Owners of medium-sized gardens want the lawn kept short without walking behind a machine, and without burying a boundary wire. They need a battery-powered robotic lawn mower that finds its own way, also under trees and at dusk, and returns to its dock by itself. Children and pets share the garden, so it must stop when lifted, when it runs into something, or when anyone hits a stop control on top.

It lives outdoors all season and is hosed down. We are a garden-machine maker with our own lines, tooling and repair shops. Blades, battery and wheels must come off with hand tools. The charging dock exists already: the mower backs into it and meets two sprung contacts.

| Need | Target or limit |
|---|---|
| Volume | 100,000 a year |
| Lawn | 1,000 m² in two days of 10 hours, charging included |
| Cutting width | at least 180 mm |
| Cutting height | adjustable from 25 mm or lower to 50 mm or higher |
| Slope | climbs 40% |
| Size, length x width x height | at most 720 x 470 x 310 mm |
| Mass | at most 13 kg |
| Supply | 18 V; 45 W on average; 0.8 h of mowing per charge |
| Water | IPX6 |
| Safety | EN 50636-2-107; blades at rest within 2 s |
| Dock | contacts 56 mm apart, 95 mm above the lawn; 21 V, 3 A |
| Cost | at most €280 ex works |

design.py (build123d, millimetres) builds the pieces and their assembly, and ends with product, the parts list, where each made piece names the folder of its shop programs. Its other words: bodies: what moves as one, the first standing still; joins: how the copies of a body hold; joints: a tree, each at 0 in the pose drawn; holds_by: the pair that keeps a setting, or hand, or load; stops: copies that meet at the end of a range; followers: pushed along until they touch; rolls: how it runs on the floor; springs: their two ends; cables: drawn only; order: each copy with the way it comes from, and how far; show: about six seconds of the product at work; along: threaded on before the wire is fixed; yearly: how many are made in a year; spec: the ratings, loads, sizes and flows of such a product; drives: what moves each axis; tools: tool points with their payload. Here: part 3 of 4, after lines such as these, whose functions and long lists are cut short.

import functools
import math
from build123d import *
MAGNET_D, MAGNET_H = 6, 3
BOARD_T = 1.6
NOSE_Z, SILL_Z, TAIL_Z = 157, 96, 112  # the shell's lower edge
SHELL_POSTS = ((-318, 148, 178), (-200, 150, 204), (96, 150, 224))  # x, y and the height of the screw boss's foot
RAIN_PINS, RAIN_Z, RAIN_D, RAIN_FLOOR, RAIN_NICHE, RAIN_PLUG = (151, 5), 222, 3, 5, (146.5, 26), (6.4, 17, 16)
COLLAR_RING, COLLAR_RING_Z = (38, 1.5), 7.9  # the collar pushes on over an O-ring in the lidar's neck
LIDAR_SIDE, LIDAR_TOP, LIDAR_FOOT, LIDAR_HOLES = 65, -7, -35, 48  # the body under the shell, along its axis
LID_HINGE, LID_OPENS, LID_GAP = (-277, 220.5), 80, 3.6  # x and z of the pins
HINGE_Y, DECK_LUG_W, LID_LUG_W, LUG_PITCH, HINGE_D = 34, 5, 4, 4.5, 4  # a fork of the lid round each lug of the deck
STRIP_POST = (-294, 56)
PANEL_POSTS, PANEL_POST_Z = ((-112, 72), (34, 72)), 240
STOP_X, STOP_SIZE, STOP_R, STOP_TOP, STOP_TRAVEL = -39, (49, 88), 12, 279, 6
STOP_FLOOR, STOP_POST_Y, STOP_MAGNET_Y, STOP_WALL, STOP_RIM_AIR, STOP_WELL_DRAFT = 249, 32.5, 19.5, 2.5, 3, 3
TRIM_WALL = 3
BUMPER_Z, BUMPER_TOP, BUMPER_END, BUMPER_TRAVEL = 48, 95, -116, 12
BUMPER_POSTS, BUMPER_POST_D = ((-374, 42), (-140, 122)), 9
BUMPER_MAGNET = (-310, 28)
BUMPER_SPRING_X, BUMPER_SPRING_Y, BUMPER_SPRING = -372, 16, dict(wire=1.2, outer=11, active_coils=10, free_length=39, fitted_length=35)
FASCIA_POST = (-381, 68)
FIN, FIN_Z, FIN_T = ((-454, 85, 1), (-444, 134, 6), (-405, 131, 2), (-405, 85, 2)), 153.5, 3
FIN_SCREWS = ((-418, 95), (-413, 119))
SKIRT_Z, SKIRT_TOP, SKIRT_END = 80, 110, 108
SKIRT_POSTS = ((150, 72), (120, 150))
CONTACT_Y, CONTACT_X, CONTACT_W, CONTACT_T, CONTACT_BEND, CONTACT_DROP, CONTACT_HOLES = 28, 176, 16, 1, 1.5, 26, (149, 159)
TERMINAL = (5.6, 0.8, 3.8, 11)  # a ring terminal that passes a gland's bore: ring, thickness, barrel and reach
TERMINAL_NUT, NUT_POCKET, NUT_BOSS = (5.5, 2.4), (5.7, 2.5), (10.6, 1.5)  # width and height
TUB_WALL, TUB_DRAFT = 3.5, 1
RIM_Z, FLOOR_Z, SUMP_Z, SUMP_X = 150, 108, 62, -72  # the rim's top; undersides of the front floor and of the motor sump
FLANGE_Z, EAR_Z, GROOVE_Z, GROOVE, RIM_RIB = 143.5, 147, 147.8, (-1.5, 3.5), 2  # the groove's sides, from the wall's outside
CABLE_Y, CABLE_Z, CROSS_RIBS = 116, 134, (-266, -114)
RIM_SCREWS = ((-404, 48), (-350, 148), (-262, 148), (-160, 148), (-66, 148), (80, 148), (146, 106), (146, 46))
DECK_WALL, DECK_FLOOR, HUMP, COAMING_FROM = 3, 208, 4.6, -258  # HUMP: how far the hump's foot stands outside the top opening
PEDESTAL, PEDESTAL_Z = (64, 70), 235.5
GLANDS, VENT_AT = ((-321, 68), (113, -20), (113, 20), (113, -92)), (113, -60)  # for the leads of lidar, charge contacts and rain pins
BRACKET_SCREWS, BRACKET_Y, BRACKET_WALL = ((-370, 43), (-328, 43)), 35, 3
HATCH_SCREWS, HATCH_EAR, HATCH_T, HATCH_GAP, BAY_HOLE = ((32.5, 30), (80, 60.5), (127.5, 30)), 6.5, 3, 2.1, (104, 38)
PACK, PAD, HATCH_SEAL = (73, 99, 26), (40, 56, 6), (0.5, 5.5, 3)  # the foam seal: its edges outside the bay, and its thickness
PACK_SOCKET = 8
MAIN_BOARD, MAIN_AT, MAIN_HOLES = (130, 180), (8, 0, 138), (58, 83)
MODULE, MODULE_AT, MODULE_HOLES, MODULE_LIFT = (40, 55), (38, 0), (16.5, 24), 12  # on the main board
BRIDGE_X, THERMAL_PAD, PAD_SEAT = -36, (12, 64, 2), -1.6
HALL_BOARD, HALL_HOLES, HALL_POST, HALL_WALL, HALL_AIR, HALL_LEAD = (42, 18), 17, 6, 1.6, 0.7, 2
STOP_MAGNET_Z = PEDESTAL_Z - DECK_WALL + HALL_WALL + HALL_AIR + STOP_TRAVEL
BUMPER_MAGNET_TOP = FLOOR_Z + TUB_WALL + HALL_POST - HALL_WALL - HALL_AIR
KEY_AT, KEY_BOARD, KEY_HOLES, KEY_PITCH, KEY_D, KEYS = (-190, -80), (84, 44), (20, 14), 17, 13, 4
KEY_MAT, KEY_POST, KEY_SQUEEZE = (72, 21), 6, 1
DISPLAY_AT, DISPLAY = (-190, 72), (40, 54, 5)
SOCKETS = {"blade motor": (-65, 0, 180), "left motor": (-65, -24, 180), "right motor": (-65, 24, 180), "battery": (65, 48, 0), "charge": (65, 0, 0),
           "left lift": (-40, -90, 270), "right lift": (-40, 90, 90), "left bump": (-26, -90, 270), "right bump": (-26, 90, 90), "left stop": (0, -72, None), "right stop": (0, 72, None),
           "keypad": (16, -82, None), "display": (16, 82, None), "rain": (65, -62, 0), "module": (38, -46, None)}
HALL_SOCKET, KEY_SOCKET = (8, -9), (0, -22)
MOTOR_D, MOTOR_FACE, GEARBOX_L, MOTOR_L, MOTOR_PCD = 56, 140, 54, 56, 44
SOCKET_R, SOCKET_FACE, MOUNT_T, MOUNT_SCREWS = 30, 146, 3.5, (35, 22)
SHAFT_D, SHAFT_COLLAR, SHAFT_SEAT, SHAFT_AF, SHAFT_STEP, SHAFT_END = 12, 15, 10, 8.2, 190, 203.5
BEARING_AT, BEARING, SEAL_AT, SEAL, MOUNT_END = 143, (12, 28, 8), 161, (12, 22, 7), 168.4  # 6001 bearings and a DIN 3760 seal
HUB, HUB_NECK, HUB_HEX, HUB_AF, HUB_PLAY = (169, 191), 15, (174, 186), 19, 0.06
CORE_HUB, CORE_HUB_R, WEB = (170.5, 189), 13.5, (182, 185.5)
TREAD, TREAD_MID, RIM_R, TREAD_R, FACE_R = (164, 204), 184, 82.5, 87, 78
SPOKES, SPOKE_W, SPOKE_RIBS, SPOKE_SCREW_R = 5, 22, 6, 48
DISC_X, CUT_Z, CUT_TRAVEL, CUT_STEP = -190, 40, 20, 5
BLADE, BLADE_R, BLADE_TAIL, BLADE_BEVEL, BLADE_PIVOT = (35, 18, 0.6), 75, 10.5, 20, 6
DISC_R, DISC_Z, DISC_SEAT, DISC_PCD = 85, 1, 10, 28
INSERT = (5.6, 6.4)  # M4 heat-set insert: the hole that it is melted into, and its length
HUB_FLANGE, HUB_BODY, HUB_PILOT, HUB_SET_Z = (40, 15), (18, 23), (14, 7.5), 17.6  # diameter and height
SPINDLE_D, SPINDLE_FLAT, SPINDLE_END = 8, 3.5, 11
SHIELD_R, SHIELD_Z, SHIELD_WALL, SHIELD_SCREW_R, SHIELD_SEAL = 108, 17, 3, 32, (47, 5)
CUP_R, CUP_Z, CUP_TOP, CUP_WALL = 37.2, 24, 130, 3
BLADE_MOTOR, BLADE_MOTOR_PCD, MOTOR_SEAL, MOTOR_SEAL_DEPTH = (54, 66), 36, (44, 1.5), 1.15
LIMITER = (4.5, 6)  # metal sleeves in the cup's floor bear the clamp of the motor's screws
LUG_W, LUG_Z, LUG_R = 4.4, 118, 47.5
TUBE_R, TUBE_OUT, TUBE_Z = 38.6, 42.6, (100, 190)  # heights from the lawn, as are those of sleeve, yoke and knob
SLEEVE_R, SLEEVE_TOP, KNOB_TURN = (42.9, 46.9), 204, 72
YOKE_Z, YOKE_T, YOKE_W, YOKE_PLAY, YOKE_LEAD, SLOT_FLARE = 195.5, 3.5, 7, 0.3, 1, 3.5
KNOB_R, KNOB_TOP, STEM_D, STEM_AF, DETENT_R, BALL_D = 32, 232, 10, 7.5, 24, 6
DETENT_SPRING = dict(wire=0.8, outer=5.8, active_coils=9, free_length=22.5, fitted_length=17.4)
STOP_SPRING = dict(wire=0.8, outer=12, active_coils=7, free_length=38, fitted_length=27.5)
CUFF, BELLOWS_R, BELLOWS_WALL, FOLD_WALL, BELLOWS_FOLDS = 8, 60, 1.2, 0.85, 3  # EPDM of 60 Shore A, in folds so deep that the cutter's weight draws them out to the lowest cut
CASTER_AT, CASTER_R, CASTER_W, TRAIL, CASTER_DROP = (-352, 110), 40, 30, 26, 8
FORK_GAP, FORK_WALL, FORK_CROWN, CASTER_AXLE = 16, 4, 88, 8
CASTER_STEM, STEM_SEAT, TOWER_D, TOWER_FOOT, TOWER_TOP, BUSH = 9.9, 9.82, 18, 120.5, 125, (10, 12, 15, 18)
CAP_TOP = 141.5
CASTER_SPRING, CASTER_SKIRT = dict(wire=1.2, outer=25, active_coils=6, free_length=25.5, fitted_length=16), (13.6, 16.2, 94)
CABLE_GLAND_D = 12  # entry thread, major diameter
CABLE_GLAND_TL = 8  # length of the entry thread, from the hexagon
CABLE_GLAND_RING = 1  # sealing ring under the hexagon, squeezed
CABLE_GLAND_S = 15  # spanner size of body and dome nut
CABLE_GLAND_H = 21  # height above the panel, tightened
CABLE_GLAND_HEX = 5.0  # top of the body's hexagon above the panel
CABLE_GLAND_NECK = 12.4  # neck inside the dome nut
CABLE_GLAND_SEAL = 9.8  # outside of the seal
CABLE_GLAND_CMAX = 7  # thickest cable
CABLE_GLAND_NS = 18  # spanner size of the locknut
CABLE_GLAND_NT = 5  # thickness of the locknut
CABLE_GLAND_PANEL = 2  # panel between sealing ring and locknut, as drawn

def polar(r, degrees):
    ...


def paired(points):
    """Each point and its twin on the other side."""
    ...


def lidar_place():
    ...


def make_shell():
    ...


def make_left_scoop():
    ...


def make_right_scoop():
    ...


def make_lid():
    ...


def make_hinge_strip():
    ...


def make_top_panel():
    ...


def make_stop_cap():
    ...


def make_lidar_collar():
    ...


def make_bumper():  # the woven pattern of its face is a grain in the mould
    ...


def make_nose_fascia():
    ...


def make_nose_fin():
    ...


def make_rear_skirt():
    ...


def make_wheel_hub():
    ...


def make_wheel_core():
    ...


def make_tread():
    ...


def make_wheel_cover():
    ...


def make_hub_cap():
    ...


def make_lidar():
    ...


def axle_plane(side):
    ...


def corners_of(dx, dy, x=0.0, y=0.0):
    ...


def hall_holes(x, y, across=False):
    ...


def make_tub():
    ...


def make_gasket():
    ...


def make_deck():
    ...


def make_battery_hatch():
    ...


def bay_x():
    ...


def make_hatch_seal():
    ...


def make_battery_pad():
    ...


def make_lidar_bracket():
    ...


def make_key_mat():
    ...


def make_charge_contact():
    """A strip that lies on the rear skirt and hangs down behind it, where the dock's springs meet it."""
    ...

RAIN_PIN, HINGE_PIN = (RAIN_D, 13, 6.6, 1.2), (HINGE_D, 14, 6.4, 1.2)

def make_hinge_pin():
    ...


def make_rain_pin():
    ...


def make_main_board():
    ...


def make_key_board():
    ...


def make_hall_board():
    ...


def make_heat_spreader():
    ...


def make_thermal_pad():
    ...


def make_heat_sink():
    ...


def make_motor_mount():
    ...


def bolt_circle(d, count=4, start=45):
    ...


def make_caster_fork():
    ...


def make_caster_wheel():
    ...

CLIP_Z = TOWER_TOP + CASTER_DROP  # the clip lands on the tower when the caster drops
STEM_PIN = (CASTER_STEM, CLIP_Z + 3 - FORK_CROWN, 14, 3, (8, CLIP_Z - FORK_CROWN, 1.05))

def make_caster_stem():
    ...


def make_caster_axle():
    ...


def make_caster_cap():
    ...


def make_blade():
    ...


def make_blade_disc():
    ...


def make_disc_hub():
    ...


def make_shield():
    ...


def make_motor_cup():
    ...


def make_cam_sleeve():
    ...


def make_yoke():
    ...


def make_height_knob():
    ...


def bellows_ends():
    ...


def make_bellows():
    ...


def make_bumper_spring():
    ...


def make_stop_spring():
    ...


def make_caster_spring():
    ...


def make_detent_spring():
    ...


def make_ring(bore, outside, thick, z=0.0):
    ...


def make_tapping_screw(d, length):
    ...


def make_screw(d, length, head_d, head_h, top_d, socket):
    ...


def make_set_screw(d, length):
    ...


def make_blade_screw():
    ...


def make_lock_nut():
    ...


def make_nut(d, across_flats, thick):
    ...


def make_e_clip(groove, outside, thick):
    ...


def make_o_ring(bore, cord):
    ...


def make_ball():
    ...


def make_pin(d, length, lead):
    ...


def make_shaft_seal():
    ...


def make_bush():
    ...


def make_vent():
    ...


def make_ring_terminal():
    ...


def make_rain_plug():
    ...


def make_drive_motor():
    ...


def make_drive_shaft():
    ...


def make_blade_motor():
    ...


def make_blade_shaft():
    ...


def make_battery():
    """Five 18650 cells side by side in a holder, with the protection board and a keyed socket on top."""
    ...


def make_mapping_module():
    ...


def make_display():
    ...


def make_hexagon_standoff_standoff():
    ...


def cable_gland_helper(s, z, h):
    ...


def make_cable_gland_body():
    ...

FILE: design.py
def make_cable_gland_seal():
    with BuildPart() as seal:
        with BuildSketch(Plane.XZ):
            Polygon((CABLE_GLAND_CMAX / 2, CABLE_GLAND_HEX), (CABLE_GLAND_SEAL / 2 - 0.05, CABLE_GLAND_HEX), (CABLE_GLAND_SEAL / 2 - 0.05, 0.7 * CABLE_GLAND_H), (CABLE_GLAND_CMAX / 2 + 0.6, 0.93 * CABLE_GLAND_H), (CABLE_GLAND_CMAX / 2, 0.93 * CABLE_GLAND_H), align=None)
        revolve(axis=Axis.Z)
        with BuildSketch():  # the sealing ring under the hexagon
            Circle(CABLE_GLAND_S / 2)
            Circle(CABLE_GLAND_D / 2 + 0.1, mode=Mode.SUBTRACT)
        extrude(amount=CABLE_GLAND_RING)
    return seal.part


def make_cable_gland_dome_nut():
    low, mouth = CABLE_GLAND_HEX + 1, CABLE_GLAND_CMAX / 2 + 0.7
    with BuildPart() as nut:
        add(cable_gland_helper(CABLE_GLAND_S, low, 0.64 * CABLE_GLAND_H - low))
        with BuildSketch(Plane.XZ):  # the rounded dome
            with BuildLine():
                Polyline((0, low), (0.48 * CABLE_GLAND_S, low), (0.48 * CABLE_GLAND_S, 0.7 * CABLE_GLAND_H))
                RadiusArc((0.48 * CABLE_GLAND_S, 0.7 * CABLE_GLAND_H), (mouth + 0.5, CABLE_GLAND_H), -0.42 * CABLE_GLAND_S)
                Polyline((mouth + 0.5, CABLE_GLAND_H), (0, CABLE_GLAND_H), (0, low))
            make_face()
        revolve(axis=Axis.Z)
        with BuildSketch(Plane.XZ):  # thread, then the cone that squeezes the seal
            Polygon((0, low - 1), (CABLE_GLAND_NECK / 2 + 0.05, low - 1), (CABLE_GLAND_NECK / 2 + 0.05, 0.67 * CABLE_GLAND_H), (CABLE_GLAND_SEAL / 2, 0.7 * CABLE_GLAND_H + 0.1), (mouth, 0.93 * CABLE_GLAND_H), (mouth, CABLE_GLAND_H + 1), (0, CABLE_GLAND_H + 1), align=None)
        revolve(axis=Axis.Z, mode=Mode.SUBTRACT)
    return nut.part


def make_cable_gland_locknut():
    with BuildPart() as nut:
        add(cable_gland_helper(CABLE_GLAND_NS, CABLE_GLAND_PANEL, CABLE_GLAND_NT), rotation=(180, 0, 0))
        Cylinder(CABLE_GLAND_D / 2 + 0.05, 4 * CABLE_GLAND_H, mode=Mode.SUBTRACT)
    return nut.part


# ---------------------------------------------------------------- places
TOP, BOTTOM, FRONT, REAR, LEFT, RIGHT = [0, 0, 1], [0, 0, -1], [-1, 0, 0], [1, 0, 0], [0, -1, 0], [0, 1, 0]
OVER = Rot(X=180)
AXLES = [axle_plane(side).location for side in (-1, 1)]
CASTERS = [Pos(CASTER_AT[0], side * CASTER_AT[1]) for side in (-1, 1)]
CASTER_AXLES = [at * Pos(TRAIL, 0, CASTER_R) * Rot(X=90) for at in CASTERS]
COLUMN, CUTTER, LIDAR = Pos(DISC_X), Pos(DISC_X, 0, CUT_Z), lidar_place()
BLADES = [CUTTER * Rot(Z=a) * Pos(BLADE_R) for a in (0, 120, 240)]
DECK_TOP, DECK_CEILING, TUB_FLOOR = RIM_Z + DECK_WALL, DECK_FLOOR - DECK_WALL, FLOOR_Z + TUB_WALL
HATCH_Z, POST_FOOT = SUMP_Z - HATCH_GAP - HATCH_T, BUMPER_TOP - TRIM_WALL - 0.4
MAIN = Pos(MAIN_AT)
MODULE_PLACE = MAIN * Pos(*MODULE_AT, BOARD_T + MODULE_LIFT)
KEYPAD = Pos(*KEY_AT, DECK_CEILING - KEY_POST - BOARD_T)
LIFT_BOARDS = [at * Pos(Z=CAP_TOP) * Rot(Z=a) for at, a in zip(CASTERS, (180, 0))]
BUMP_BOARDS = [Pos(BUMPER_MAGNET[0] - HALL_LEAD, side * BUMPER_MAGNET[1], TUB_FLOOR + HALL_POST) * Rot(Z=90) for side in (-1, 1)]
STOP_BOARDS = [Pos(STOP_X, side * STOP_MAGNET_Y, PEDESTAL_Z - DECK_WALL) * Rot(Z=a) * OVER for side, a in ((-1, 0), (1, 180))]
BUMPER_SPRINGS = [Pos(BUMPER_SPRING_X, side * BUMPER_SPRING_Y, BUMPER_TOP + BUMPER_SPRING["outer"] / 2) * Rot(Y=90) for side in (-1, 1)]
STOP_SPRINGS = [Pos(STOP_X, side * STOP_POST_Y, STOP_FLOOR) for side in (-1, 1)]
CASTER_SPRINGS = [at * Pos(Z=FORK_CROWN + FORK_WALL) for at in CASTERS]
TERMINALS = [Pos(CONTACT_HOLES[0], side * CONTACT_Y, SKIRT_TOP + CONTACT_T) * Rot(Z=a) for side, a in ((-1, 0), (1, 180))]
RAIN_SOCKET = Pos(RAIN_PINS[0], 0, RAIN_Z - RAIN_FLOOR)
DETENT = COLUMN * Pos(-DETENT_R, 0, KNOB_TOP - 3 - DETENT_SPRING["fitted_length"])
GLAND_ENDS = DECK_TOP + CABLE_GLAND_H + 1, DECK_TOP - CABLE_GLAND_TL
BALL_Z = DECK_FLOOR - 2.7 + BALL_D / 2 * math.sqrt(2)  # seated in a dimple of 90 degrees


def sides(points, z=None):
    """Places for points on both sides, the left one first; z lifts them, or is their height."""
    return [Pos(x, -y, (z or 0) + sum(rest)) for x, y, *rest in paired(points)]


def at_holes(place, holes, z):
    return [place * Pos(x, y, z) for x, y in holes]


if __name__ == "__main__":
    big, long_screw, screw, short_screw = make_tapping_screw(4.2, 13), make_tapping_screw(2.9, 13), make_tapping_screw(2.9, 9.5), make_tapping_screw(2.9, 8)
    cap_screw, button_screw, hub_screw = make_screw(4, 10, 7, 4, 6.3, 3), make_screw(4, 8, 7.6, 2.2, 3.1, 2.5), make_screw(4, 10, 7.6, 2.2, 3.1, 2.5)
    lidar_screw, module_screw, set_screw = make_screw(3, 8, 5.6, 2.4, 3.2, 2), make_screw(3, 6, 5.6, 2.4, 3.2, 2), make_set_screw(4, 5)
    washer, wheel_washer, magnet = make_ring(5.3, 15, 1), make_ring(8.4, 16, 1.6), make_pin(MAGNET_D, MAGNET_H, 0.2)
    inner_ring, outer_ring, bush, band = make_ring(BEARING[0], 17.1, BEARING[2]), make_ring(17.7, BEARING[1], BEARING[2]), make_bush(), make_ring(2 * TUBE_OUT + 0.8, 2 * TUBE_OUT + 2, CUFF - 1)
    mount, motor, shaft, seal, nut = make_motor_mount(), make_drive_motor(), make_drive_shaft(), make_shaft_seal(), make_lock_nut()
    core, tread, cover, hub_cap, fin, blade, blade_screw = make_wheel_core(), make_tread(), make_wheel_cover(), make_hub_cap(), make_nose_fin(), make_blade(), make_blade_screw()
    fork, caster_wheel, stem, axle, caster_cap = make_caster_fork(), make_caster_wheel(), make_caster_stem(), make_caster_axle(), make_caster_cap()
    hall, contact, rain_pin, standoff = make_hall_board(), make_charge_contact(), make_rain_pin(), make_hexagon_standoff_standoff()
    glands = [Pos(x, y, DECK_TOP) for x, y in GLANDS]
    bearings = [at * Pos(Z=BEARING_AT + k * BEARING[2]) for at in AXLES for k in (0, 1)]
    fork_side, module_holes = FORK_GAP + FORK_WALL, corners_of(*MODULE_HOLES)
    assembly = Compound(children=[
        make_tub(),  # Tub-1
        make_deck(),  # Deck-1
        Pos(Z=GROOVE_Z) * make_gasket(),  # Gasket-1
        *[at * big for at in sides(RIM_SCREWS, DECK_TOP)],  # Deck screw
        *[at * make_cable_gland_body() for at in glands],  # Gland body
        *[at * make_cable_gland_seal() for at in glands],  # Gland seal
        *[at * make_cable_gland_dome_nut() for at in glands],  # Gland dome nut
        *[at * make_cable_gland_locknut() for at in glands],  # Gland locknut
        Pos(*VENT_AT, DECK_TOP) * make_vent(),  # Vent-1
        Pos(*VENT_AT, RIM_Z) * OVER * make_nut(12, 18, 6),  # Vent nut-1
        *[at * OVER * rain_pin for at in sides([RAIN_PINS], RAIN_Z)],  # Rain pin
        RAIN_SOCKET * make_rain_plug(),  # Rain plug-1
        make_shell(),  # Shell-1
        *[at * OVER * big for at in sides(SHELL_POSTS, -DECK_WALL)],  # Shell screw
        make_left_scoop(),  # Left scoop-1
        make_right_scoop(),  # Right scoop-1
        *[at * fin for at in (Pos(Z=FIN_Z + FIN_T) * OVER, Pos(Z=FIN_Z))],  # Nose fin
        *[at * OVER * screw for at in sides(FIN_SCREWS, FIN_Z)],  # Fin screw
        make_nose_fascia(),  # Nose fascia-1
        *[at * OVER * big for at in sides([FASCIA_POST], SILL_Z)],  # Fascia screw
        make_rear_skirt(),  # Rear skirt-1
        *[at * OVER * big for at in sides(SKIRT_POSTS, SKIRT_TOP - TRIM_WALL)],  # Skirt screw
        *[at * contact for at in sides([(0, CONTACT_Y)], SKIRT_TOP)],  # Charge contact
        *[at * make_ring_terminal() for at in TERMINALS],  # Charge terminal
        *[at * Pos(Z=TERMINAL[1]) * lidar_screw for at in TERMINALS],  # Terminal screw
        *[at * Pos(Z=-CONTACT_T - TERMINAL_NUT[1]) * make_nut(3, *TERMINAL_NUT) for at in TERMINALS],  # Terminal nut
        *[at * screw for at in sides([(CONTACT_HOLES[1], CONTACT_Y)], SKIRT_TOP + CONTACT_T)],  # Contact screw
        make_hinge_strip(),  # Hinge strip-1
        *[at * OVER * screw for at in sides([STRIP_POST], DECK_CEILING)],  # Strip screw
        make_lid(),  # Lid-1
        *[Pos(LID_HINGE[0], side * (HINGE_Y + HINGE_PIN[1] / 2), LID_HINGE[1]) * Rot(X=side * 90) * make_hinge_pin() for side in (-1, 1)],  # Hinge pin
        make_top_panel(),  # Top panel-1
        *[at * OVER * big for at in sides(PANEL_POSTS, PANEL_POST_Z - DECK_WALL)],  # Panel screw
        make_stop_cap(),  # Stop cap-1
        *[at * make_stop_spring() for at in STOP_SPRINGS],  # Stop spring
        *[at * Pos(Z=-STOP_WALL) * OVER * washer for at in STOP_SPRINGS],  # Stop washer
        *[at * Pos(Z=-STOP_WALL - 1) * OVER * big for at in STOP_SPRINGS],  # Stop screw
        *[at * magnet for at in sides([(STOP_X, STOP_MAGNET_Y)], STOP_MAGNET_Z)],  # Stop magnet
        make_lidar_bracket(),  # Lidar bracket-1
        *[at * big for at in sides(BRACKET_SCREWS, DECK_TOP + BRACKET_WALL)],  # Bracket screw
        LIDAR * make_lidar(),  # Lidar-1
        *[at * OVER * lidar_screw for at in at_holes(LIDAR, corners_of(LIDAR_HOLES / 2, LIDAR_HOLES / 2), LIDAR_FOOT - BRACKET_WALL)],  # Lidar screw
        LIDAR * Pos(Z=COLLAR_RING_Z) * make_o_ring(*COLLAR_RING),  # Collar ring-1
        LIDAR * make_lidar_collar(),  # Lidar collar-1
        make_bumper(),  # Bumper-1
        *[at * make_bumper_spring() for at in BUMPER_SPRINGS],  # Bumper spring
        *[at * OVER * washer for at in sides(BUMPER_POSTS, POST_FOOT)],  # Bumper washer
        *[at * OVER * big for at in sides(BUMPER_POSTS, POST_FOOT - 1)],  # Bumper screw
        *[at * magnet for at in sides([BUMPER_MAGNET], BUMPER_MAGNET_TOP - MAGNET_H)],  # Bumper magnet
        Pos(bay_x(), 0, SUMP_Z) * make_battery(),  # Battery-1
        Pos(bay_x(), 0, SUMP_Z + PACK[2]) * make_battery_pad(),  # Battery pad-1

        Pos(Z=HATCH_Z + HATCH_T) * make_hatch_seal(),  # Hatch seal-1
        Pos(Z=HATCH_Z) * make_battery_hatch(),  # Battery hatch-1
        *[at * OVER * make_tapping_screw(4.2, 16) for at in sides(HATCH_SCREWS, HATCH_Z)],  # Hatch screw
        MAIN * make_main_board(),  # Main board-1
        MAIN * make_heat_spreader(),  # Heat spreader-1
        MAIN * Pos(BRIDGE_X, 0, PAD_SEAT) * make_thermal_pad(),  # Thermal pad-1
        *[at * make_tapping_screw(2.9, 16) for at in at_holes(MAIN, corners_of(*MAIN_HOLES), BOARD_T)],  # Board screw
        MODULE_PLACE * make_mapping_module(),  # Mapping module-1
        MODULE_PLACE * Pos(Z=BOARD_T + 2) * make_heat_sink(),  # Heat sink-1
        *[at * standoff for at in at_holes(MODULE_PLACE, module_holes, -MODULE_LIFT)],  # Standoff
        *[at * OVER * module_screw for at in at_holes(MODULE_PLACE, module_holes, -MODULE_LIFT - BOARD_T)],  # Standoff screw
        *[at * module_screw for at in at_holes(MODULE_PLACE, module_holes, BOARD_T)],  # Module screw
        KEYPAD * make_key_board(),  # Key board-1
        KEYPAD * Pos(Z=BOARD_T - KEY_SQUEEZE) * make_key_mat(),  # Key mat-1
        *[at * OVER * short_screw for at in at_holes(KEYPAD, corners_of(*KEY_HOLES), 0)],  # Key screw
        Pos(*DISPLAY_AT, DECK_FLOOR) * make_display(),  # Display-1
        *[at * hall for at in LIFT_BOARDS + BUMP_BOARDS + STOP_BOARDS],  # Hall board
        *[at * long_screw for board in LIFT_BOARDS for at in at_holes(board, hall_holes(0, 0), BOARD_T)],  # Cap screw
        *[at * short_screw for board in BUMP_BOARDS + STOP_BOARDS for at in at_holes(board, hall_holes(0, 0), BOARD_T)],  # Hall screw
        *[at * mount for at in AXLES],  # Motor mount
        *[at * Pos(Z=SOCKET_FACE - 0.75) * make_o_ring(2 * SOCKET_R, 2) for at in AXLES],  # Mount seal
        *[at * big for place in AXLES for at in at_holes(place, corners_of(*MOUNT_SCREWS), SOCKET_FACE + MOUNT_T)],  # Mount screw
        *[at * motor for at in AXLES],  # Drive motor
        *[at * shaft for at in AXLES],  # Drive shaft
        *[at * cap_screw for place in AXLES for at in at_holes(place, bolt_circle(MOTOR_PCD), MOTOR_FACE + MOUNT_T)],  # Motor screw
        *[at * outer_ring for at in bearings],  # Bearing outer ring
        *[at * inner_ring for at in bearings],  # Bearing inner ring
        *[at * Pos(Z=SEAL_AT) * seal for at in AXLES],  # Shaft seal
        *[at * make_wheel_hub() for at in AXLES],  # Wheel hub
        *[at * core for at in AXLES],  # Wheel core
        *[at * tread for at in AXLES],  # Tread
        *[at * cover for at in AXLES],  # Wheel cover
        *[at * OVER * long_screw for place in AXLES for at in at_holes(place, bolt_circle(2 * SPOKE_SCREW_R, SPOKES, 180), WEB[0])],  # Cover screw
        *[at * Pos(Z=HUB[1]) * wheel_washer for at in AXLES],  # Wheel washer
        *[at * Pos(Z=HUB[1] + 1.6) * nut for at in AXLES],  # Wheel nut
        *[at * hub_cap for at in AXLES],  # Hub cap
        *[at * Pos(Z=FLOOR_Z) * OVER * bush for at in CASTERS],  # Caster bush
        *[at * fork for at in CASTERS],  # Caster fork
        *[at * make_caster_spring() for at in CASTER_SPRINGS],  # Caster spring
        *[at * Pos(Z=FORK_CROWN) * stem for at in CASTERS],  # Caster stem
        *[at * Pos(Z=CLIP_Z) * Rot(Z=90) * make_e_clip(8, 16, 1) for at in CASTERS],  # Stem clip
        *[at * Pos(Z=FORK_CROWN + STEM_PIN[1]) * magnet for at in CASTERS],  # Lift magnet
        *[at * caster_wheel for at in CASTER_AXLES],  # Caster wheel
        *[at * Pos(Z=-fork_side) * axle for at in CASTER_AXLES],  # Caster axle
        *[at * Pos(Z=fork_side + 0.22) * Rot(Z=90) * make_e_clip(7, 14, 0.9) for at in CASTER_AXLES],  # Axle clip
        *[at * Pos(Z=TOWER_FOOT + 0.75) * make_o_ring(TOWER_D, 2) for at in CASTERS],  # Cap seal
        *[at * caster_cap for at in CASTERS],  # Caster cap
        COLUMN * make_cam_sleeve(),  # Cam sleeve-1
        COLUMN * make_height_knob(),  # Height knob-1
        COLUMN * make_yoke(),  # Yoke-1
        COLUMN * Pos(Z=YOKE_Z) * OVER * washer,  # Knob washer-1
        COLUMN * Pos(Z=YOKE_Z - 1) * OVER * big,  # Knob screw-1
        COLUMN * Pos(Z=DECK_FLOOR - 1.3) * make_o_ring(STEM_D, 2),  # Knob seal-1
        COLUMN * Pos(-DETENT_R, 0, BALL_Z) * make_ball(),  # Detent ball-1
        DETENT * make_detent_spring(),  # Detent spring-1
        CUTTER * make_motor_cup(),  # Motor cup-1
        CUTTER * Pos(Z=CUP_Z + CUP_WALL - MOTOR_SEAL_DEPTH / 2) * make_o_ring(*MOTOR_SEAL),  # Motor seal-1
        *[at * make_ring(*LIMITER, CUP_WALL) for at in at_holes(CUTTER, bolt_circle(BLADE_MOTOR_PCD), CUP_Z)],  # Cup sleeve
        CUTTER * make_blade_motor(),  # Blade motor-1
        CUTTER * make_blade_shaft(),  # Blade shaft-1
        *[at * OVER * button_screw for at in at_holes(CUTTER, bolt_circle(BLADE_MOTOR_PCD), CUP_Z)],  # Cup screw
        CUTTER * make_shield(),  # Shield-1
        *[at * OVER * long_screw for at in at_holes(CUTTER, bolt_circle(2 * SHIELD_SCREW_R, 4, 0), SHIELD_Z)],  # Shield screw
        CUTTER * Pos(Z=(SHIELD_Z + SHIELD_WALL + CUP_Z) / 2) * make_o_ring(*SHIELD_SEAL),  # Shield seal-1
        COLUMN * make_bellows(),  # Bellows-1
        *[COLUMN * Pos(Z=z) * band for z in (bellows_ends()[0] + 0.8, bellows_ends()[1] - CUFF + 0.2)],  # Bellows clamp
        CUTTER * make_disc_hub(),  # Disc hub-1
        CUTTER * Pos(SPINDLE_FLAT + 5, 0, HUB_SET_Z) * Rot(Y=90) * set_screw,  # Set screw-1
        CUTTER * Pos(Z=HUB_PILOT[1]) * OVER * hub_screw,  # Hub screw-1
        CUTTER * make_blade_disc(),  # Blade disc-1
        *[at * OVER * button_screw for at in at_holes(CUTTER, bolt_circle(DISC_PCD, 3, 60), DISC_SEAT - 3)],  # Disc screw
        *[at * Pos(Z=DISC_Z) * OVER * make_ring(4, *INSERT, -INSERT[1]) for at in BLADES],  # Blade insert
        *[at * blade for at in BLADES],  # Blade
        *[at * blade_screw for at in BLADES],  # Blade screw
    ])


# ---------------------------------------------------------------- the product
GREY, BLACK, RED = "#74777b plastic", "#222325 plastic", "#d8262c plastic"
STAINLESS = {"finish": "stainless steel", "material": "stainless steel"}


def made(material, finish, *names):
    return {name: {"folder": name.lower().replace(" ", "_"), "material": material, "finish": finish} for name in names}


def bought(what, *names, **words):
    return {name: {"bought": what, **words} for name in names}


def sealing_screw(kind, d, length, pitch, grams, name):
    """A screw that is sold with an O-ring under its head; with a negative pitch it cuts its own thread."""
    thread = {"male": True, "d": d, "pitch": pitch, "from": [0, 0, 0], "to": [0, 0, -length]}
    return bought(f"self-sealing {kind} {d} x {length}, with O-ring under the head, stainless steel", name, grams=grams, threads=[thread], **STAINLESS)


def n(name, *numbers):
    """Copies by number: n("Tread", 2) is one, n("Deck screw", 1, 14) a run."""
    return [f"{name}-{k}" for k in range(numbers[0], numbers[-1] + 1)]


def one(*names):
    return [f"{name}-1" for name in names]


def share(name, count, k):
    """The copies of the left (1) or right (2) side, which has count of them."""
    return n(name, (k - 1) * count + 1, k * count)


def tapped(holes, d, pitch, z0, z1):
    return [{"male": False, "d": d, "pitch": pitch, "from": [x, y, z0], "to": [x, y, z1]} for x, y in holes]


def point(place, *at):
    return [round(v, 2) for v in (place * Pos(*at) if at else place).position]


def put(copies, way, travel=30, **words):
    return {"put": copies, "from": way, "travel": travel, **words}


def group(name, first, *steps):
    return {"group": name, "steps": [{"put": first}, *steps]}


def lead(d, finish, *points):
    """A cable through points (x, y, z, heading); a point that begins with a name lies on that body."""
    on_bodies = [p if isinstance(p[0], str) else ("chassis", *p) for p in points]
    return {"d": d, "finish": finish, "through": [[body, [round(v, 2) for v in p[:3]], list(p[3])] for body, *p in on_bodies]}


def socket(name, rise, across=0.0):
    """Where a lead enters its socket on the main board."""
    x, y, faces = SOCKETS[name]
    return *point(MAIN, x, y + across, BOARD_T + rise), BOTTOM if faces is None else [-round(v) for v in (*polar(1, faces), 0)]


def hall_plug(board):
    return *point(board, *HALL_SOCKET, BOARD_T + 2.3), [round(v) for v in Plane(board).y_dir * -1]


def side_cables(k):
    s, side = 2 * k - 3, ("left", "right")[k - 1]
    stop_x, bump_y = point(STOP_BOARDS[k - 1], *HALL_SOCKET)[0], point(BUMP_BOARDS[k - 1], *HALL_SOCKET)[1]
    return [
        lead(4.5, "black rubber", (-16, s * (MOTOR_FACE - GEARBOX_L - MOTOR_L), 112, [0, -s, 0]), (-36, s * 9, 113, FRONT), (-78, s * 7, 115, FRONT), (-95, s * 15.5, 129.5, [0, s * 0.6, 1]), (-78, s * 24, 144, REAR), socket(f"{side} motor", 4.4)),
        lead(3.2, "grey rubber", hall_plug(LIFT_BOARDS[k - 1]), (-326, s * 82, 143, REAR), *((x, s * CABLE_Y, CABLE_Z + 3.3, REAR) for x in CROSS_RIBS), (-48, s * 106, 142, REAR), socket(f"{side} lift", 2.3)),
        lead(3.2, "grey rubber", hall_plug(BUMP_BOARDS[k - 1]), (-290, bump_y + s * 14, 123, [0, s, 0]), (-289, s * 74, 123.5, [0, s, 0]), (-286, s * 99, 129, [0.2, s, 0.3]),
             *((x, s * CABLE_Y, CABLE_Z, REAR) for x in CROSS_RIBS), (-38, s * 114, 140, REAR), socket(f"{side} bump", 2.3)),
        lead(3.2, "grey rubber", hall_plug(STOP_BOARDS[k - 1]), (stop_x, 0, 217, BOTTOM), (stop_x - 6, s * 16, 194, [-0.6, s, -0.3]), (-98, s * 50, 190, [-0.5, s, 0]), (-76, s * 82, 190, REAR),
             (-14, s * 72, 184, [1, 0, -0.2]), (8, s * 72, 162, BOTTOM), socket(f"{side} stop", 4)),
        lead(3.6, ("black rubber", "red rubber")[k - 1], (*point(TERMINALS[k - 1], 0, TERMINAL[3], TERMINAL[2] / 2), [0, -s, 0]), (CONTACT_HOLES[0], s * 5, 126, TOP), (146, s * 13, 174, [-0.1, s * 0.2, 1]), (129, s * 19, 191, FRONT),
             *((*GLANDS[k], z, BOTTOM) for z in GLAND_ENDS), (113, s * 22, 122, BOTTOM), (97, s * 27, 104, FRONT), (70, s * 28, 104, FRONT), (57, s * 15.5, 104, [0, -s, 0]), (70, s * 3, 104, REAR),
             (86, s * 3, 106, [1, 0, 0.2]), (100, s * 2.5, 126, TOP), (84, s * 2, 143.6, FRONT), socket("charge", 4, s * 2)),
    ]


def deck_loop(s):
    """The service loop of the keypad's (-1) or the display's (1) lead."""
    return (-100, s * 108, 178, REAR), (32, s * 103, 172, REAR), (60, s * 80, 177, [0, -s, 0.2]), (42, s * 60, 182, FRONT), (25, s * 73, 176, [-0.2, s, -0.8]), (24, s * 82, 156, BOTTOM)


def side_steps(k):
    """What is built up on the bench for the left (1) or the right (2) side."""
    (out, inward), side = ((LEFT, RIGHT), (RIGHT, LEFT))[k - 1], ("left", "right")[k - 1]
    return [
        # Each bearing slides home over a bead of retaining compound; the mount slides over the outer rings and lines them up before it sets, and the seal goes in last, from outside
        group(f"{side} drive", n("Drive motor", k) + n("Drive shaft", k), *(put(n("Bearing outer ring", j) + n("Bearing inner ring", j), out, 70) for j in (2 * k - 1, 2 * k)),
              put(n("Motor mount", k), out, 70), put(share("Motor screw", 4, k), out), put(n("Shaft seal", k), out, 50), put(n("Mount seal", k), inward, 130)),
        put([f"@{side} drive"], out, 130), put(share("Mount screw", 4, k), out),
        put(n("Caster bush", k), BOTTOM),
        group(f"{side} caster", n("Caster fork", k), put(n("Caster stem", k), BOTTOM, 110), put(n("Lift magnet", k), TOP), put(n("Caster wheel", k), BOTTOM, 60), put(n("Caster axle", k), RIGHT, 50), put(n("Axle clip", k), BOTTOM),
              put(n("Caster spring", k), TOP, 60)),
        put([f"@{side} caster"], BOTTOM, 60), {"put": n("Stem clip", k), "path": [[0, -14, 0], [0, 0, 30]]}, put(n("Cap seal", k), TOP, 50), put(n("Caster cap", k), TOP, 50), put(n("Hall board", k), TOP),
        put(share("Cap screw", 2, k), TOP),
    ]


def wheel_steps(k):
    (out, inward), side = ((LEFT, RIGHT), (RIGHT, LEFT))[k - 1], ("left", "right")[k - 1]
    return [group(f"{side} wheel", n("Wheel hub", k), put(n("Wheel core", k), out), {"put": n("Tread", k), "in_place": "poured"}, put(n("Wheel cover", k), out), put(share("Cover screw", SPOKES, k), inward)),
            put([f"@{side} wheel"], out, 60), put(n("Wheel washer", k), out), put(n("Wheel nut", k), out), put(n("Hub cap", k), out)]


def side_bodies(k):
    side = ("left", "right")[k - 1]
    return {f"{side} wheel": [c for name in ("Drive shaft", "Wheel hub", "Wheel core", "Tread", "Wheel cover", "Hub cap", "Wheel washer", "Wheel nut") for c in n(name, k)] + share("Cover screw", SPOKES, k) + share("Bearing inner ring", 2, k),
            f"{side} caster": [c for name in ("Caster fork", "Caster stem", "Stem clip", "Lift magnet", "Caster axle", "Axle clip") for c in n(name, k)], f"{side} caster wheel": n("Caster wheel", k)}


def side_joints(k):
    side = ("left", "right")[k - 1]
    return [{"name": f"{side} wheel", "type": "hinge", "on": "chassis", "moves": f"{side} wheel", "at": point(AXLES[k - 1], 0, 0, TREAD_MID), "axis": LEFT},
            {"name": f"{side} caster", "type": "turn-slide", "on": "chassis", "moves": f"{side} caster", "at": point(CASTERS[k - 1], 0, 0, TOWER_TOP), "axis": TOP,
             "range": {"slide": [-CASTER_DROP, 0], "turn": [-180, 180]}, "lifted": True},
            {"name": f"{side} caster wheel", "type": "hinge", "on": f"{side} caster", "moves": f"{side} caster wheel", "at": point(CASTER_AXLES[k - 1]), "axis": LEFT}]


def side_joins(k):
    pairs = (("Wheel core", "Wheel hub", "overmould"), ("Tread", "Wheel core", "overmould"), ("Hub cap", "Wheel cover", "snap"), ("Shaft seal", "Motor mount", "press"), ("Caster stem", "Caster fork", "press"), ("Lift magnet", "Caster stem", "glue"),
             ("Stem clip", "Caster stem", "snap"), ("Axle clip", "Caster axle", "snap"))
    on_one = (("Caster bush", "Tub", "press"), ("Hinge pin", "Deck", "press"), ("Rain pin", "Shell", "press"), ("Rain pin", "Rain plug", "press"), ("Stop magnet", "Stop cap", "glue"))
    # The inner rings are bonded to the degreased shaft with medium-strength anaerobic retaining compound, so that they cannot creep under the turning load
    return ([[f"{a}-{k}", f"{b}-{k}", how] for a, b, how in pairs] + [[f"{a}-{k}", f"{b}-1", how] for a, b, how in on_one]
            + [[c, f"Drive shaft-{k}", "glue"] for c in share("Bearing inner ring", 2, k)])  # the outer rings are a sliding fit, shut in between the motor and the mount's shoulder


DRIVE_UNIT = "brushless planetary gear motor 18 V 25 W, 56 mm, 80:1, with Hall sensors"
BLADE_UNIT = "brushless motor 18 V 60 W, 54 mm, 2500 rpm, with Hall sensors and sealed bearings"
GLAND = "cable gland M12 x 1.5, cable 3.5 to 7 mm, nylon, IP68"
LIDAR_AXIS = [round(v, 4) for v in Plane(LIDAR).z_dir]

product = {
    "name": "MOVA 1000 robotic lawn mower",
    "yearly": 100000,
    "pieces": {
        **made("ASA", GREY, "Shell", "Top panel"), **made("ASA", RED, "Stop cap", "Hub cap"), **made("ASA", "#d9dadc plastic", "Nose fin"),
        **made("ASA", BLACK, "Left scoop", "Right scoop", "Hinge strip", "Lidar collar", "Wheel cover", "Height knob"), **made("PC", "#141517 plastic", "Lid"),
        **made("PP", BLACK, "Bumper", "Nose fascia", "Rear skirt"), **made("PC-ABS", BLACK, "Deck"), **made("TPE", "black rubber", "Tread"),
        **made("PP-GF30", BLACK, "Tub", "Wheel core", "Battery hatch", "Motor cup", "Shield", "Caster cap"), **made("PA6-GF30", BLACK, "Caster fork", "Caster wheel", "Blade disc", "Yoke"),
        **made("acetal (POM)", "white plastic", "Cam sleeve"), **made("silicone", "grey rubber", "Key mat", "Thermal pad"), **made("rubber EPDM", "black rubber", "Bellows"),
        **made("foam", "black rubber", "Gasket", "Hatch seal", "Battery pad"), **made("aluminium A380", "aluminium", "Lidar bracket", "Heat spreader", "Motor mount"), **made("aluminium 6061-T6", "aluminium", "Disc hub"), **made("aluminium 6063-T6", "aluminium", "Heat sink"),
        **made("stainless steel 304", "stainless steel", "Caster stem", "Caster axle", "Rain pin", "Hinge pin", "Bumper spring", "Stop spring", "Detent spring", "Caster spring"), **made("stainless steel 420", "stainless steel", "Blade"),
        **made("brass C260", "nickel", "Charge contact"), **made("sintered steel", "zinc steel", "Wheel hub"), **made("FR4", "green plastic", "Main board", "Key board", "Hall board"),
        **bought("TAPPING 4.2x13", "Deck screw", "Shell screw", "Fascia screw", "Skirt screw", "Bracket screw", "Bumper screw", "Mount screw", "Knob screw", "Stop screw", **STAINLESS),
        **bought("TAPPING 2.9x13", "Cap screw", "Cover screw", **STAINLESS), **bought("TAPPING 2.9x9.5", "Fin screw", "Contact screw", **STAINLESS), **bought("TAPPING 4.2x16", "Hatch screw", **STAINLESS),
        **bought("TAPPING 2.9x16", "Board screw"), **bought("TAPPING 2.9x8", "Key screw", "Hall screw"), **bought("ISO7045 M3x6", "Standoff screw", "Module screw"),
        # these four kinds pass through the sealed room's wall
        **sealing_screw("pan head tapping screw", 4.2, 13, -1.4, 2, "Panel screw"), **sealing_screw("pan head tapping screw", 2.9, 9.5, -1.1, 0.7, "Strip screw"),
        **sealing_screw("socket cap screw with locking patch", 4, 10, 0.7, 2, "Motor screw"), **sealing_screw("pan head tapping screw", 2.9, 13, -1.1, 0.8, "Shield screw"),
        # these are set with thread locker
        **bought("ISO7380 M4x8", "Cup screw", "Disc screw", **STAINLESS), **bought("ISO7380 M4x10", "Hub screw", **STAINLESS), **bought("ISO4026 M4x5", "Set screw", **STAINLESS),
        **bought("ISO7045 M3x8", "Lidar screw", "Terminal screw", **STAINLESS), **bought("ISO4032 M3", "Terminal nut", **STAINLESS),
        **bought("brass heat-set insert M4 x 6.4, knurl 6.3, for a 5.6 hole", "Blade insert", finish="brass", material="brass", grams=0.65, threads=tapped([(0, 0)], 4, 0.7, 0, -INSERT[1])),
        **bought("knurled compression limiter M4, 4.5 x 6 x 3, stainless steel", "Cup sleeve", grams=0.3, **STAINLESS),
        **bought("crimp ring terminal M3, 1.5 mm2, tinned copper, with glue-lined sleeve", "Charge terminal", finish="tin", material="copper", grams=0.5),
        **bought("sealed two-way connector for 3 mm pins, 10 mm pitch, moulded on its lead", "Rain plug", finish="black plastic", material="plastic", grams=2),
        **bought("ISO7089 M8", "Wheel washer", **STAINLESS), **bought("ISO7040 M8", "Wheel nut", **STAINLESS), **bought("DIN6799 8", "Stem clip", **STAINLESS), **bought("DIN6799 7", "Axle clip", **STAINLESS),
        **bought("BEARING 6001", "Bearing inner ring", "Bearing outer ring"), **bought("BALL 6", "Detent ball", **STAINLESS), **bought("MAGNET 6x3", "Stop magnet", "Bumper magnet", "Lift magnet"),
        **bought("ORING 60x2", "Mount seal"), **bought("ORING 18x2", "Cap seal"), **bought("ORING 10x2", "Knob seal"), **bought("ORING 47x5", "Shield seal"),
        **bought("ORING 44x1.5", "Motor seal"), **bought("ORING 38x1.5", "Collar ring"), **bought("ISO4035 M12x1.5", "Vent nut"),
        **bought("large or penny washer ISO7093 M5, 15 x 1, zinc steel", "Bumper washer", "Knob washer", "Stop washer", finish="zinc steel", material="steel", grams=1.2),
        **bought("hexagon standoff M3 x 12, female-female, 5.5 across flats, brass", "Standoff", finish="brass", material="brass", grams=2.11,
                 threads=[thread for end in (0, MODULE_LIFT) for thread in tapped([(0, 0)], 3, 0.5, end, MODULE_LIFT / 2)]),
        **bought("flanged plain bush 10 x 12 x 15, flange 18, plastic", "Caster bush", finish="dark grey plastic", material="filled pa6 with solid lubricant", grams=0.96),
        **bought("rotary shaft seal 12 x 22 x 7, type AS, nbr", "Shaft seal", finish="black rubber", material="rubber", grams=4.1),
        **bought(GLAND, "Gland body", finish="black plastic", material="pa6", grams=2.0, threads=[{"male": True, "d": 12, "pitch": 1.5, "from": [0, 0, 1], "to": [0, 0, -7]}]),
        **bought(GLAND, "Gland seal", finish="black rubber", material="rubber", grams=0.6), **bought(GLAND, "Gland dome nut", finish="black plastic", material="pa6", grams=1.3),
        **bought(GLAND, "Gland locknut", finish="black plastic", material="pa6", grams=1.0, threads=tapped([(0, 0)], 12, 1.5, -2, -7)),
        **bought("screw-in membrane vent M12 x 1.5 with sealing ring, IP68", "Vent", finish="black plastic", material="plastic", grams=2,
                 threads=[{"male": True, "d": 12, "pitch": 1.5, "from": [0, 0, 0], "to": [0, 0, -11]}]),
        **bought("stepless ear clamp 86 x 7, stainless steel", "Bellows clamp", finish="stainless steel", material="stainless steel", grams=9, flexible=True),
        **bought("mower blade shoulder screw M4, shoulder 6 x 1, with locking patch, stainless steel", "Blade screw", finish="stainless steel", material="stainless steel", grams=1.8,
                 threads=[{"male": True, "d": 4, "pitch": 0.7, "from": [0, 0, DISC_Z], "to": [0, 0, DISC_Z + 5.6]}]),
        **bought(DRIVE_UNIT, "Drive motor", finish="steel", material="steel", grams=980, threads=tapped(bolt_circle(MOTOR_PCD), 4, 0.7, MOTOR_FACE, MOTOR_FACE - 9)),
        **bought(DRIVE_UNIT, "Drive shaft", finish="steel", material="steel", grams=65, threads=[{"male": True, "d": 8, "pitch": 1.25, "from": [0, 0, SHAFT_END], "to": [0, 0, SHAFT_STEP]}]),
        **bought(BLADE_UNIT, "Blade motor", finish="steel", material="steel", grams=620, threads=tapped(bolt_circle(BLADE_MOTOR_PCD), 4, 0.7, CUP_Z + CUP_WALL, CUP_Z + CUP_WALL + 8)),
        **bought(BLADE_UNIT, "Blade shaft", finish="steel", material="steel", grams=30, threads=tapped([(0, 0)], 4, 0.7, SPINDLE_END, SPINDLE_END + 9)),
        **bought("3D lidar sensor 360 x 59 degrees, 30 m, 5 V 4 W, IP67", "Lidar", finish="#101114 plastic", material="aluminium", grams=265,
                 threads=tapped(corners_of(LIDAR_HOLES / 2, LIDAR_HOLES / 2), 3, 0.5, LIDAR_FOOT, LIDAR_FOOT + 7)),
        **bought("lithium-ion battery pack 18 V 2.5 Ah, 5 x 18650, with protection board, thermistor and fuse", "Battery", finish="#2f5f9e plastic", material="plastic", grams=380),
        **bought("computer module 5 V 3 W with Wi-Fi and Bluetooth, 55 x 40", "Mapping module", finish="green plastic", material="FR4", grams=16),
        **bought("sealed LED display module 3.3 V 0.2 W, I2C, 54 x 40", "Display", finish="black plastic", material="plastic", grams=14),
    },
    "bodies": {
        "chassis": ["Tub-1"], **side_bodies(1), **side_bodies(2),
        "cutter": one("Motor cup", "Motor seal", "Blade motor", "Shield", "Shield seal", "Bellows clamp") + n("Cup screw", 1, 4) + n("Cup sleeve", 1, 4) + n("Shield screw", 1, 4),
        "disc": one("Blade shaft", "Disc hub", "Set screw", "Hub screw", "Blade disc") + n("Disc screw", 1, 3) + n("Blade insert", 1, 3) + n("Blade screw", 1, 3),
        **{f"blade {k}": n("Blade", k) for k in (1, 2, 3)},
        "knob": one("Height knob", "Yoke", "Cam sleeve", "Knob washer", "Knob screw", "Detent spring"), "detent": one("Detent ball"), "lid": one("Lid"),
        "bumper": one("Bumper") + n("Bumper magnet", 1, 2), "stop": one("Stop cap") + n("Stop washer", 1, 2) + n("Stop screw", 1, 2) + n("Stop magnet", 1, 2),
    },
    "joins": [*side_joins(1), *side_joins(2), *([c, "Blade disc-1", "press"] for c in n("Blade insert", 1, 3)), *([c, "Motor cup-1", "press"] for c in n("Cup sleeve", 1, 4)), ["Bellows clamp-2", "Bellows-1", "clamp"], [*one("Lidar collar", "Collar ring"), "press"],
              *([*one(a, b), "glue"] for a, b in (("Left scoop", "Shell"), ("Right scoop", "Shell"), ("Display", "Deck"), ("Heat sink", "Mapping module"), ("Battery pad", "Battery")))],
    "joints": [
        *side_joints(1), *side_joints(2),
        {"name": "height knob", "type": "hinge", "on": "chassis", "moves": "knob", "at": point(COLUMN, 0, 0, DECK_FLOOR), "axis": TOP, "range": [-KNOB_TURN, KNOB_TURN], "holds_by": one("Detent ball", "Deck")},
        {"name": "detent", "type": "slide", "on": "knob", "moves": "detent", "at": point(COLUMN, -DETENT_R, 0, BALL_Z), "axis": TOP, "range": [0, 1.5]},
        {"name": "cutting height", "type": "slide", "on": "chassis", "moves": "cutter", "at": point(CUTTER, 0, 0, LUG_Z), "axis": TOP, "range": [-CUT_TRAVEL, CUT_TRAVEL]},
        {"name": "blade disc", "type": "hinge", "on": "cutter", "moves": "disc", "at": point(CUTTER, 0, 0, CUP_Z), "axis": TOP},
        *({"name": f"blade {k + 1}", "type": "hinge", "on": "disc", "moves": f"blade {k + 1}", "at": point(at), "axis": TOP} for k, at in enumerate(BLADES)),
        # Shut, the lid lies by its weight; open, it leans past centre on the deck's stops
        {"name": "lid", "type": "hinge", "on": "chassis", "moves": "lid", "at": [LID_HINGE[0], 0, LID_HINGE[1]], "axis": LEFT, "range": [0, LID_OPENS], "holds_by": "hand"},
        {"name": "bumper", "type": "slide", "on": "chassis", "moves": "bumper", "at": [BUMPER_POSTS[0][0], 0, BUMPER_TOP], "axis": REAR, "range": [0, BUMPER_TRAVEL]},
        {"name": "stop", "type": "slide", "on": "chassis", "moves": "stop", "at": [STOP_X, 0, STOP_FLOOR], "axis": BOTTOM, "range": [0, STOP_TRAVEL]},
    ],
    "stops": [
        *({"joint": "height knob", "at": at, "between": one("Height knob", "Deck")} for at in (-KNOB_TURN, KNOB_TURN)),
        *({"joint": "bumper", "at": at, "between": one("Bumper", "Tub")} for at in (0, BUMPER_TRAVEL)),
        {"joint": "lid", "at": 0, "between": one("Lid", "Deck")}, {"joint": "lid", "at": LID_OPENS, "between": one("Lid", "Deck")},
        {"joint": "stop", "at": 0, "between": one("Stop washer", "Top panel")}, {"joint": "stop", "at": STOP_TRAVEL, "between": one("Stop cap", "Top panel")},
        *(stop for k, side in ((1, "left"), (2, "right")) for stop in ({"joint": f"{side} caster.slide", "at": 0, "between": n("Caster fork", k) + n("Caster bush", k)},
                                                                       {"joint": f"{side} caster.slide", "at": -CASTER_DROP, "between": n("Stem clip", k) + one("Tub")})),
    ],
    "followers": [{"joint": "cutting height", "between": one("Motor cup", "Cam sleeve"), "toward": -1}, {"joint": "detent", "between": one("Detent ball", "Deck"), "toward": -1}],
    "springs": [
        *({"copy": f"Bumper spring-{k + 1}", "from": ["bumper", point(at)], "to": ["chassis", point(at, 0, 0, BUMPER_SPRING["fitted_length"])]} for k, at in enumerate(BUMPER_SPRINGS)),
        *({"copy": f"Stop spring-{k + 1}", "from": ["chassis", point(at)], "to": ["stop", point(at, 0, 0, STOP_SPRING["fitted_length"])]} for k, at in enumerate(STOP_SPRINGS)),
        *({"copy": f"Caster spring-{k + 1}", "from": [f"{side} caster", point(at)], "to": ["chassis", point(at, 0, 0, CASTER_SPRING["fitted_length"])]} for k, (side, at) in enumerate(zip(("left", "right"), CASTER_SPRINGS))),
        {"copy": "Detent spring-1", "from": ["detent", point(DETENT)], "to": ["knob", point(DETENT, 0, 0, DETENT_SPRING["fitted_length"])]},
        # The bellows is a soft boot, clamped at both ends, that only follows the cutter
        {"copy": "Bellows-1", "from": ["cutter", point(COLUMN, 0, 0, bellows_ends()[0])], "to": ["chassis", point(COLUMN, 0, 0, bellows_ends()[1])]},
    ],
    "drives": [*({"joint": f"{side} wheel", "by": n("Drive motor", k) + n("Drive shaft", k), "rated": 3.5, "peak": 7, "speed": 240} for k, side in ((1, "left"), (2, "right"))),
               {"joint": "blade disc", "by": one("Blade motor", "Blade shaft"), "rated": 0.23, "peak": 0.35, "speed": 15000}],
    # It carries no payload; the tool point is the middle of the cut
    "tools": [{"on": "Blade disc-1", "at": point(CUTTER), "payload_kg": 0}],
    "rolls": {"along": FRONT, "wheels": [[f"{side} {wheel}", f"{tyre}-{k}"] for k, side in ((1, "left"), (2, "right")) for wheel, tyre in (("wheel", "Tread"), ("caster wheel", "Caster wheel"))]},
    # Rails: the pack's 18 V (21 V full) passes a 10 A fuse and the main switch, which the power key closes and the controller holds; off, nothing draws on the pack.
    # It feeds the three bridges. Through diodes, either it or the dock feeds a step-down converter, so the dock wakes a mower whose pack is flat. The converter's 5 V, 3 A feeds mapping module and
    # lidar; a regulator's 3.3 V, 0.3 A feeds controller, inertial sensor, the motors' Hall sensors, Hall boards, keypad, display and sounder. The dock's 21 V, 3 A reaches the pack through a switch.
    # Each motor has one cable (three phases, Hall sensors) to its own bridge: 6.5 A peak for the blade, 2.5 A for a wheel; the controller limits each motor's heat by its shunt.
    # Lift, bump and stop sensors each have a three-core cable to an input of the controller. Either stop sensor turns all bridges over to braking, and the controller then waits for the PIN.
    # Both casters down brake the blade alone; one caster down is uneven lawn, and only counts with tilt or after 10 s. A lift never blocks the wheels in hardware.
    # Keypad, display and rain pins reach the controller, and the lidar the mapping module. Every lead between deck and tub has a loop for the service lift.
    "cables": [
        *side_cables(1), *side_cables(2),
        lead(4.5, "black rubber", ("cutter", *point(CUTTER, 8, 0, CUP_Z + CUP_WALL + BLADE_MOTOR[1]), TOP), ("cutter", *point(CUTTER, 8, 0, CUP_TOP - 14), TOP), ("cutter", *point(CUTTER, 26, 0, CUP_TOP + 2.6), REAR),
             ("cutter", *point(CUTTER, 52, 0, CUP_TOP + 2.6), REAR), (-106, 0, 188, REAR), (-87, 0, 166, BOTTOM), (-66, 0, 144, REAR), socket("blade motor", 4.4)),
        lead(5, "red rubber", (*BAY_HOLE, SUMP_Z + PACK[2] + PACK_SOCKET, TOP), (116, 60, 120, [0.3, 1, 0.1]), (123, 92, 118, RIGHT), (109.5, 109.5, 129, [-1, 0, 0.8]),
             (96, 92, 140, LEFT), (99, 66, 143, LEFT), (81, 48, 143.6, FRONT), socket("battery", 4)),  # its loop lets the pack come out to be unplugged
        lead(4.5, "black rubber", (*point(LIDAR, 8, LIDAR_SIDE / 2, -16), RIGHT), (-336, 59, 192, [1, 0.7, -0.1]), *((*GLANDS[0], z, BOTTOM) for z in GLAND_ENDS), (-303, GLANDS[0][1], 128, REAR), (CROSS_RIBS[0], GLANDS[0][1], CABLE_Z, REAR), (-200, 84, 144, REAR),
             (-126, 68, 156, [1, -0.7, 0.2]), (-88, 30, 166, REAR), (-30, 54, 168, REAR), (30, 47, 158, REAR), (*point(MODULE_PLACE, 0, 26, BOARD_T + 1.5), LEFT)),  # its 5 mm plug passes the gland's bore
        lead(2.5, "grey rubber", (*point(MODULE_PLACE, 0, -26, BOARD_T + 2), LEFT), socket("module", 4)),
        lead(4, "grey rubber", (*point(KEYPAD, *KEY_SOCKET, BOARD_T + 2.3), LEFT), (-173, -116, 194, [1, 0, -0.4]), *deck_loop(-1), socket("keypad", 4)),
        lead(3.6, "grey rubber", (*DISPLAY_AT, DECK_FLOOR, BOTTOM), (-176, 80, 188, [1, 0.6, -0.2]), *deck_loop(1), socket("display", 4)),
        # a two-core lead, whose 4 mm plug passes the gland's bore; the loop in the tail lets the shell be raised to reach the rain plug
        lead(3.6, "white rubber", (*point(RAIN_SOCKET, 0, 0, -RAIN_PLUG[2]), BOTTOM), (147, 18, 184, RIGHT), (140, 76, 184, RIGHT), (124, 98, 196, [-1, 0, 0.7]), (110, 72, 210, LEFT),
             (110, 0, 216, LEFT), (113, -72, 204, [0, -1, -0.4]), *((*GLANDS[3], z, BOTTOM) for z in GLAND_ENDS), (113, -96, 92, BOTTOM), (110, -80, 74, RIGHT), (104, -63, 92, TOP), (99, -62, 124, [-0.2, 0, 1]),
             (82, -62, 141.9, FRONT), socket("rain", 2.3)),
    ],
    "order": [
        {"put": one("Tub")}, *side_steps(1), *side_steps(2), put(n("Hall board", 3, 4), TOP, 40), put(n("Hall screw", 1, 4), TOP, 40), put(one("Cam sleeve"), TOP, 90),
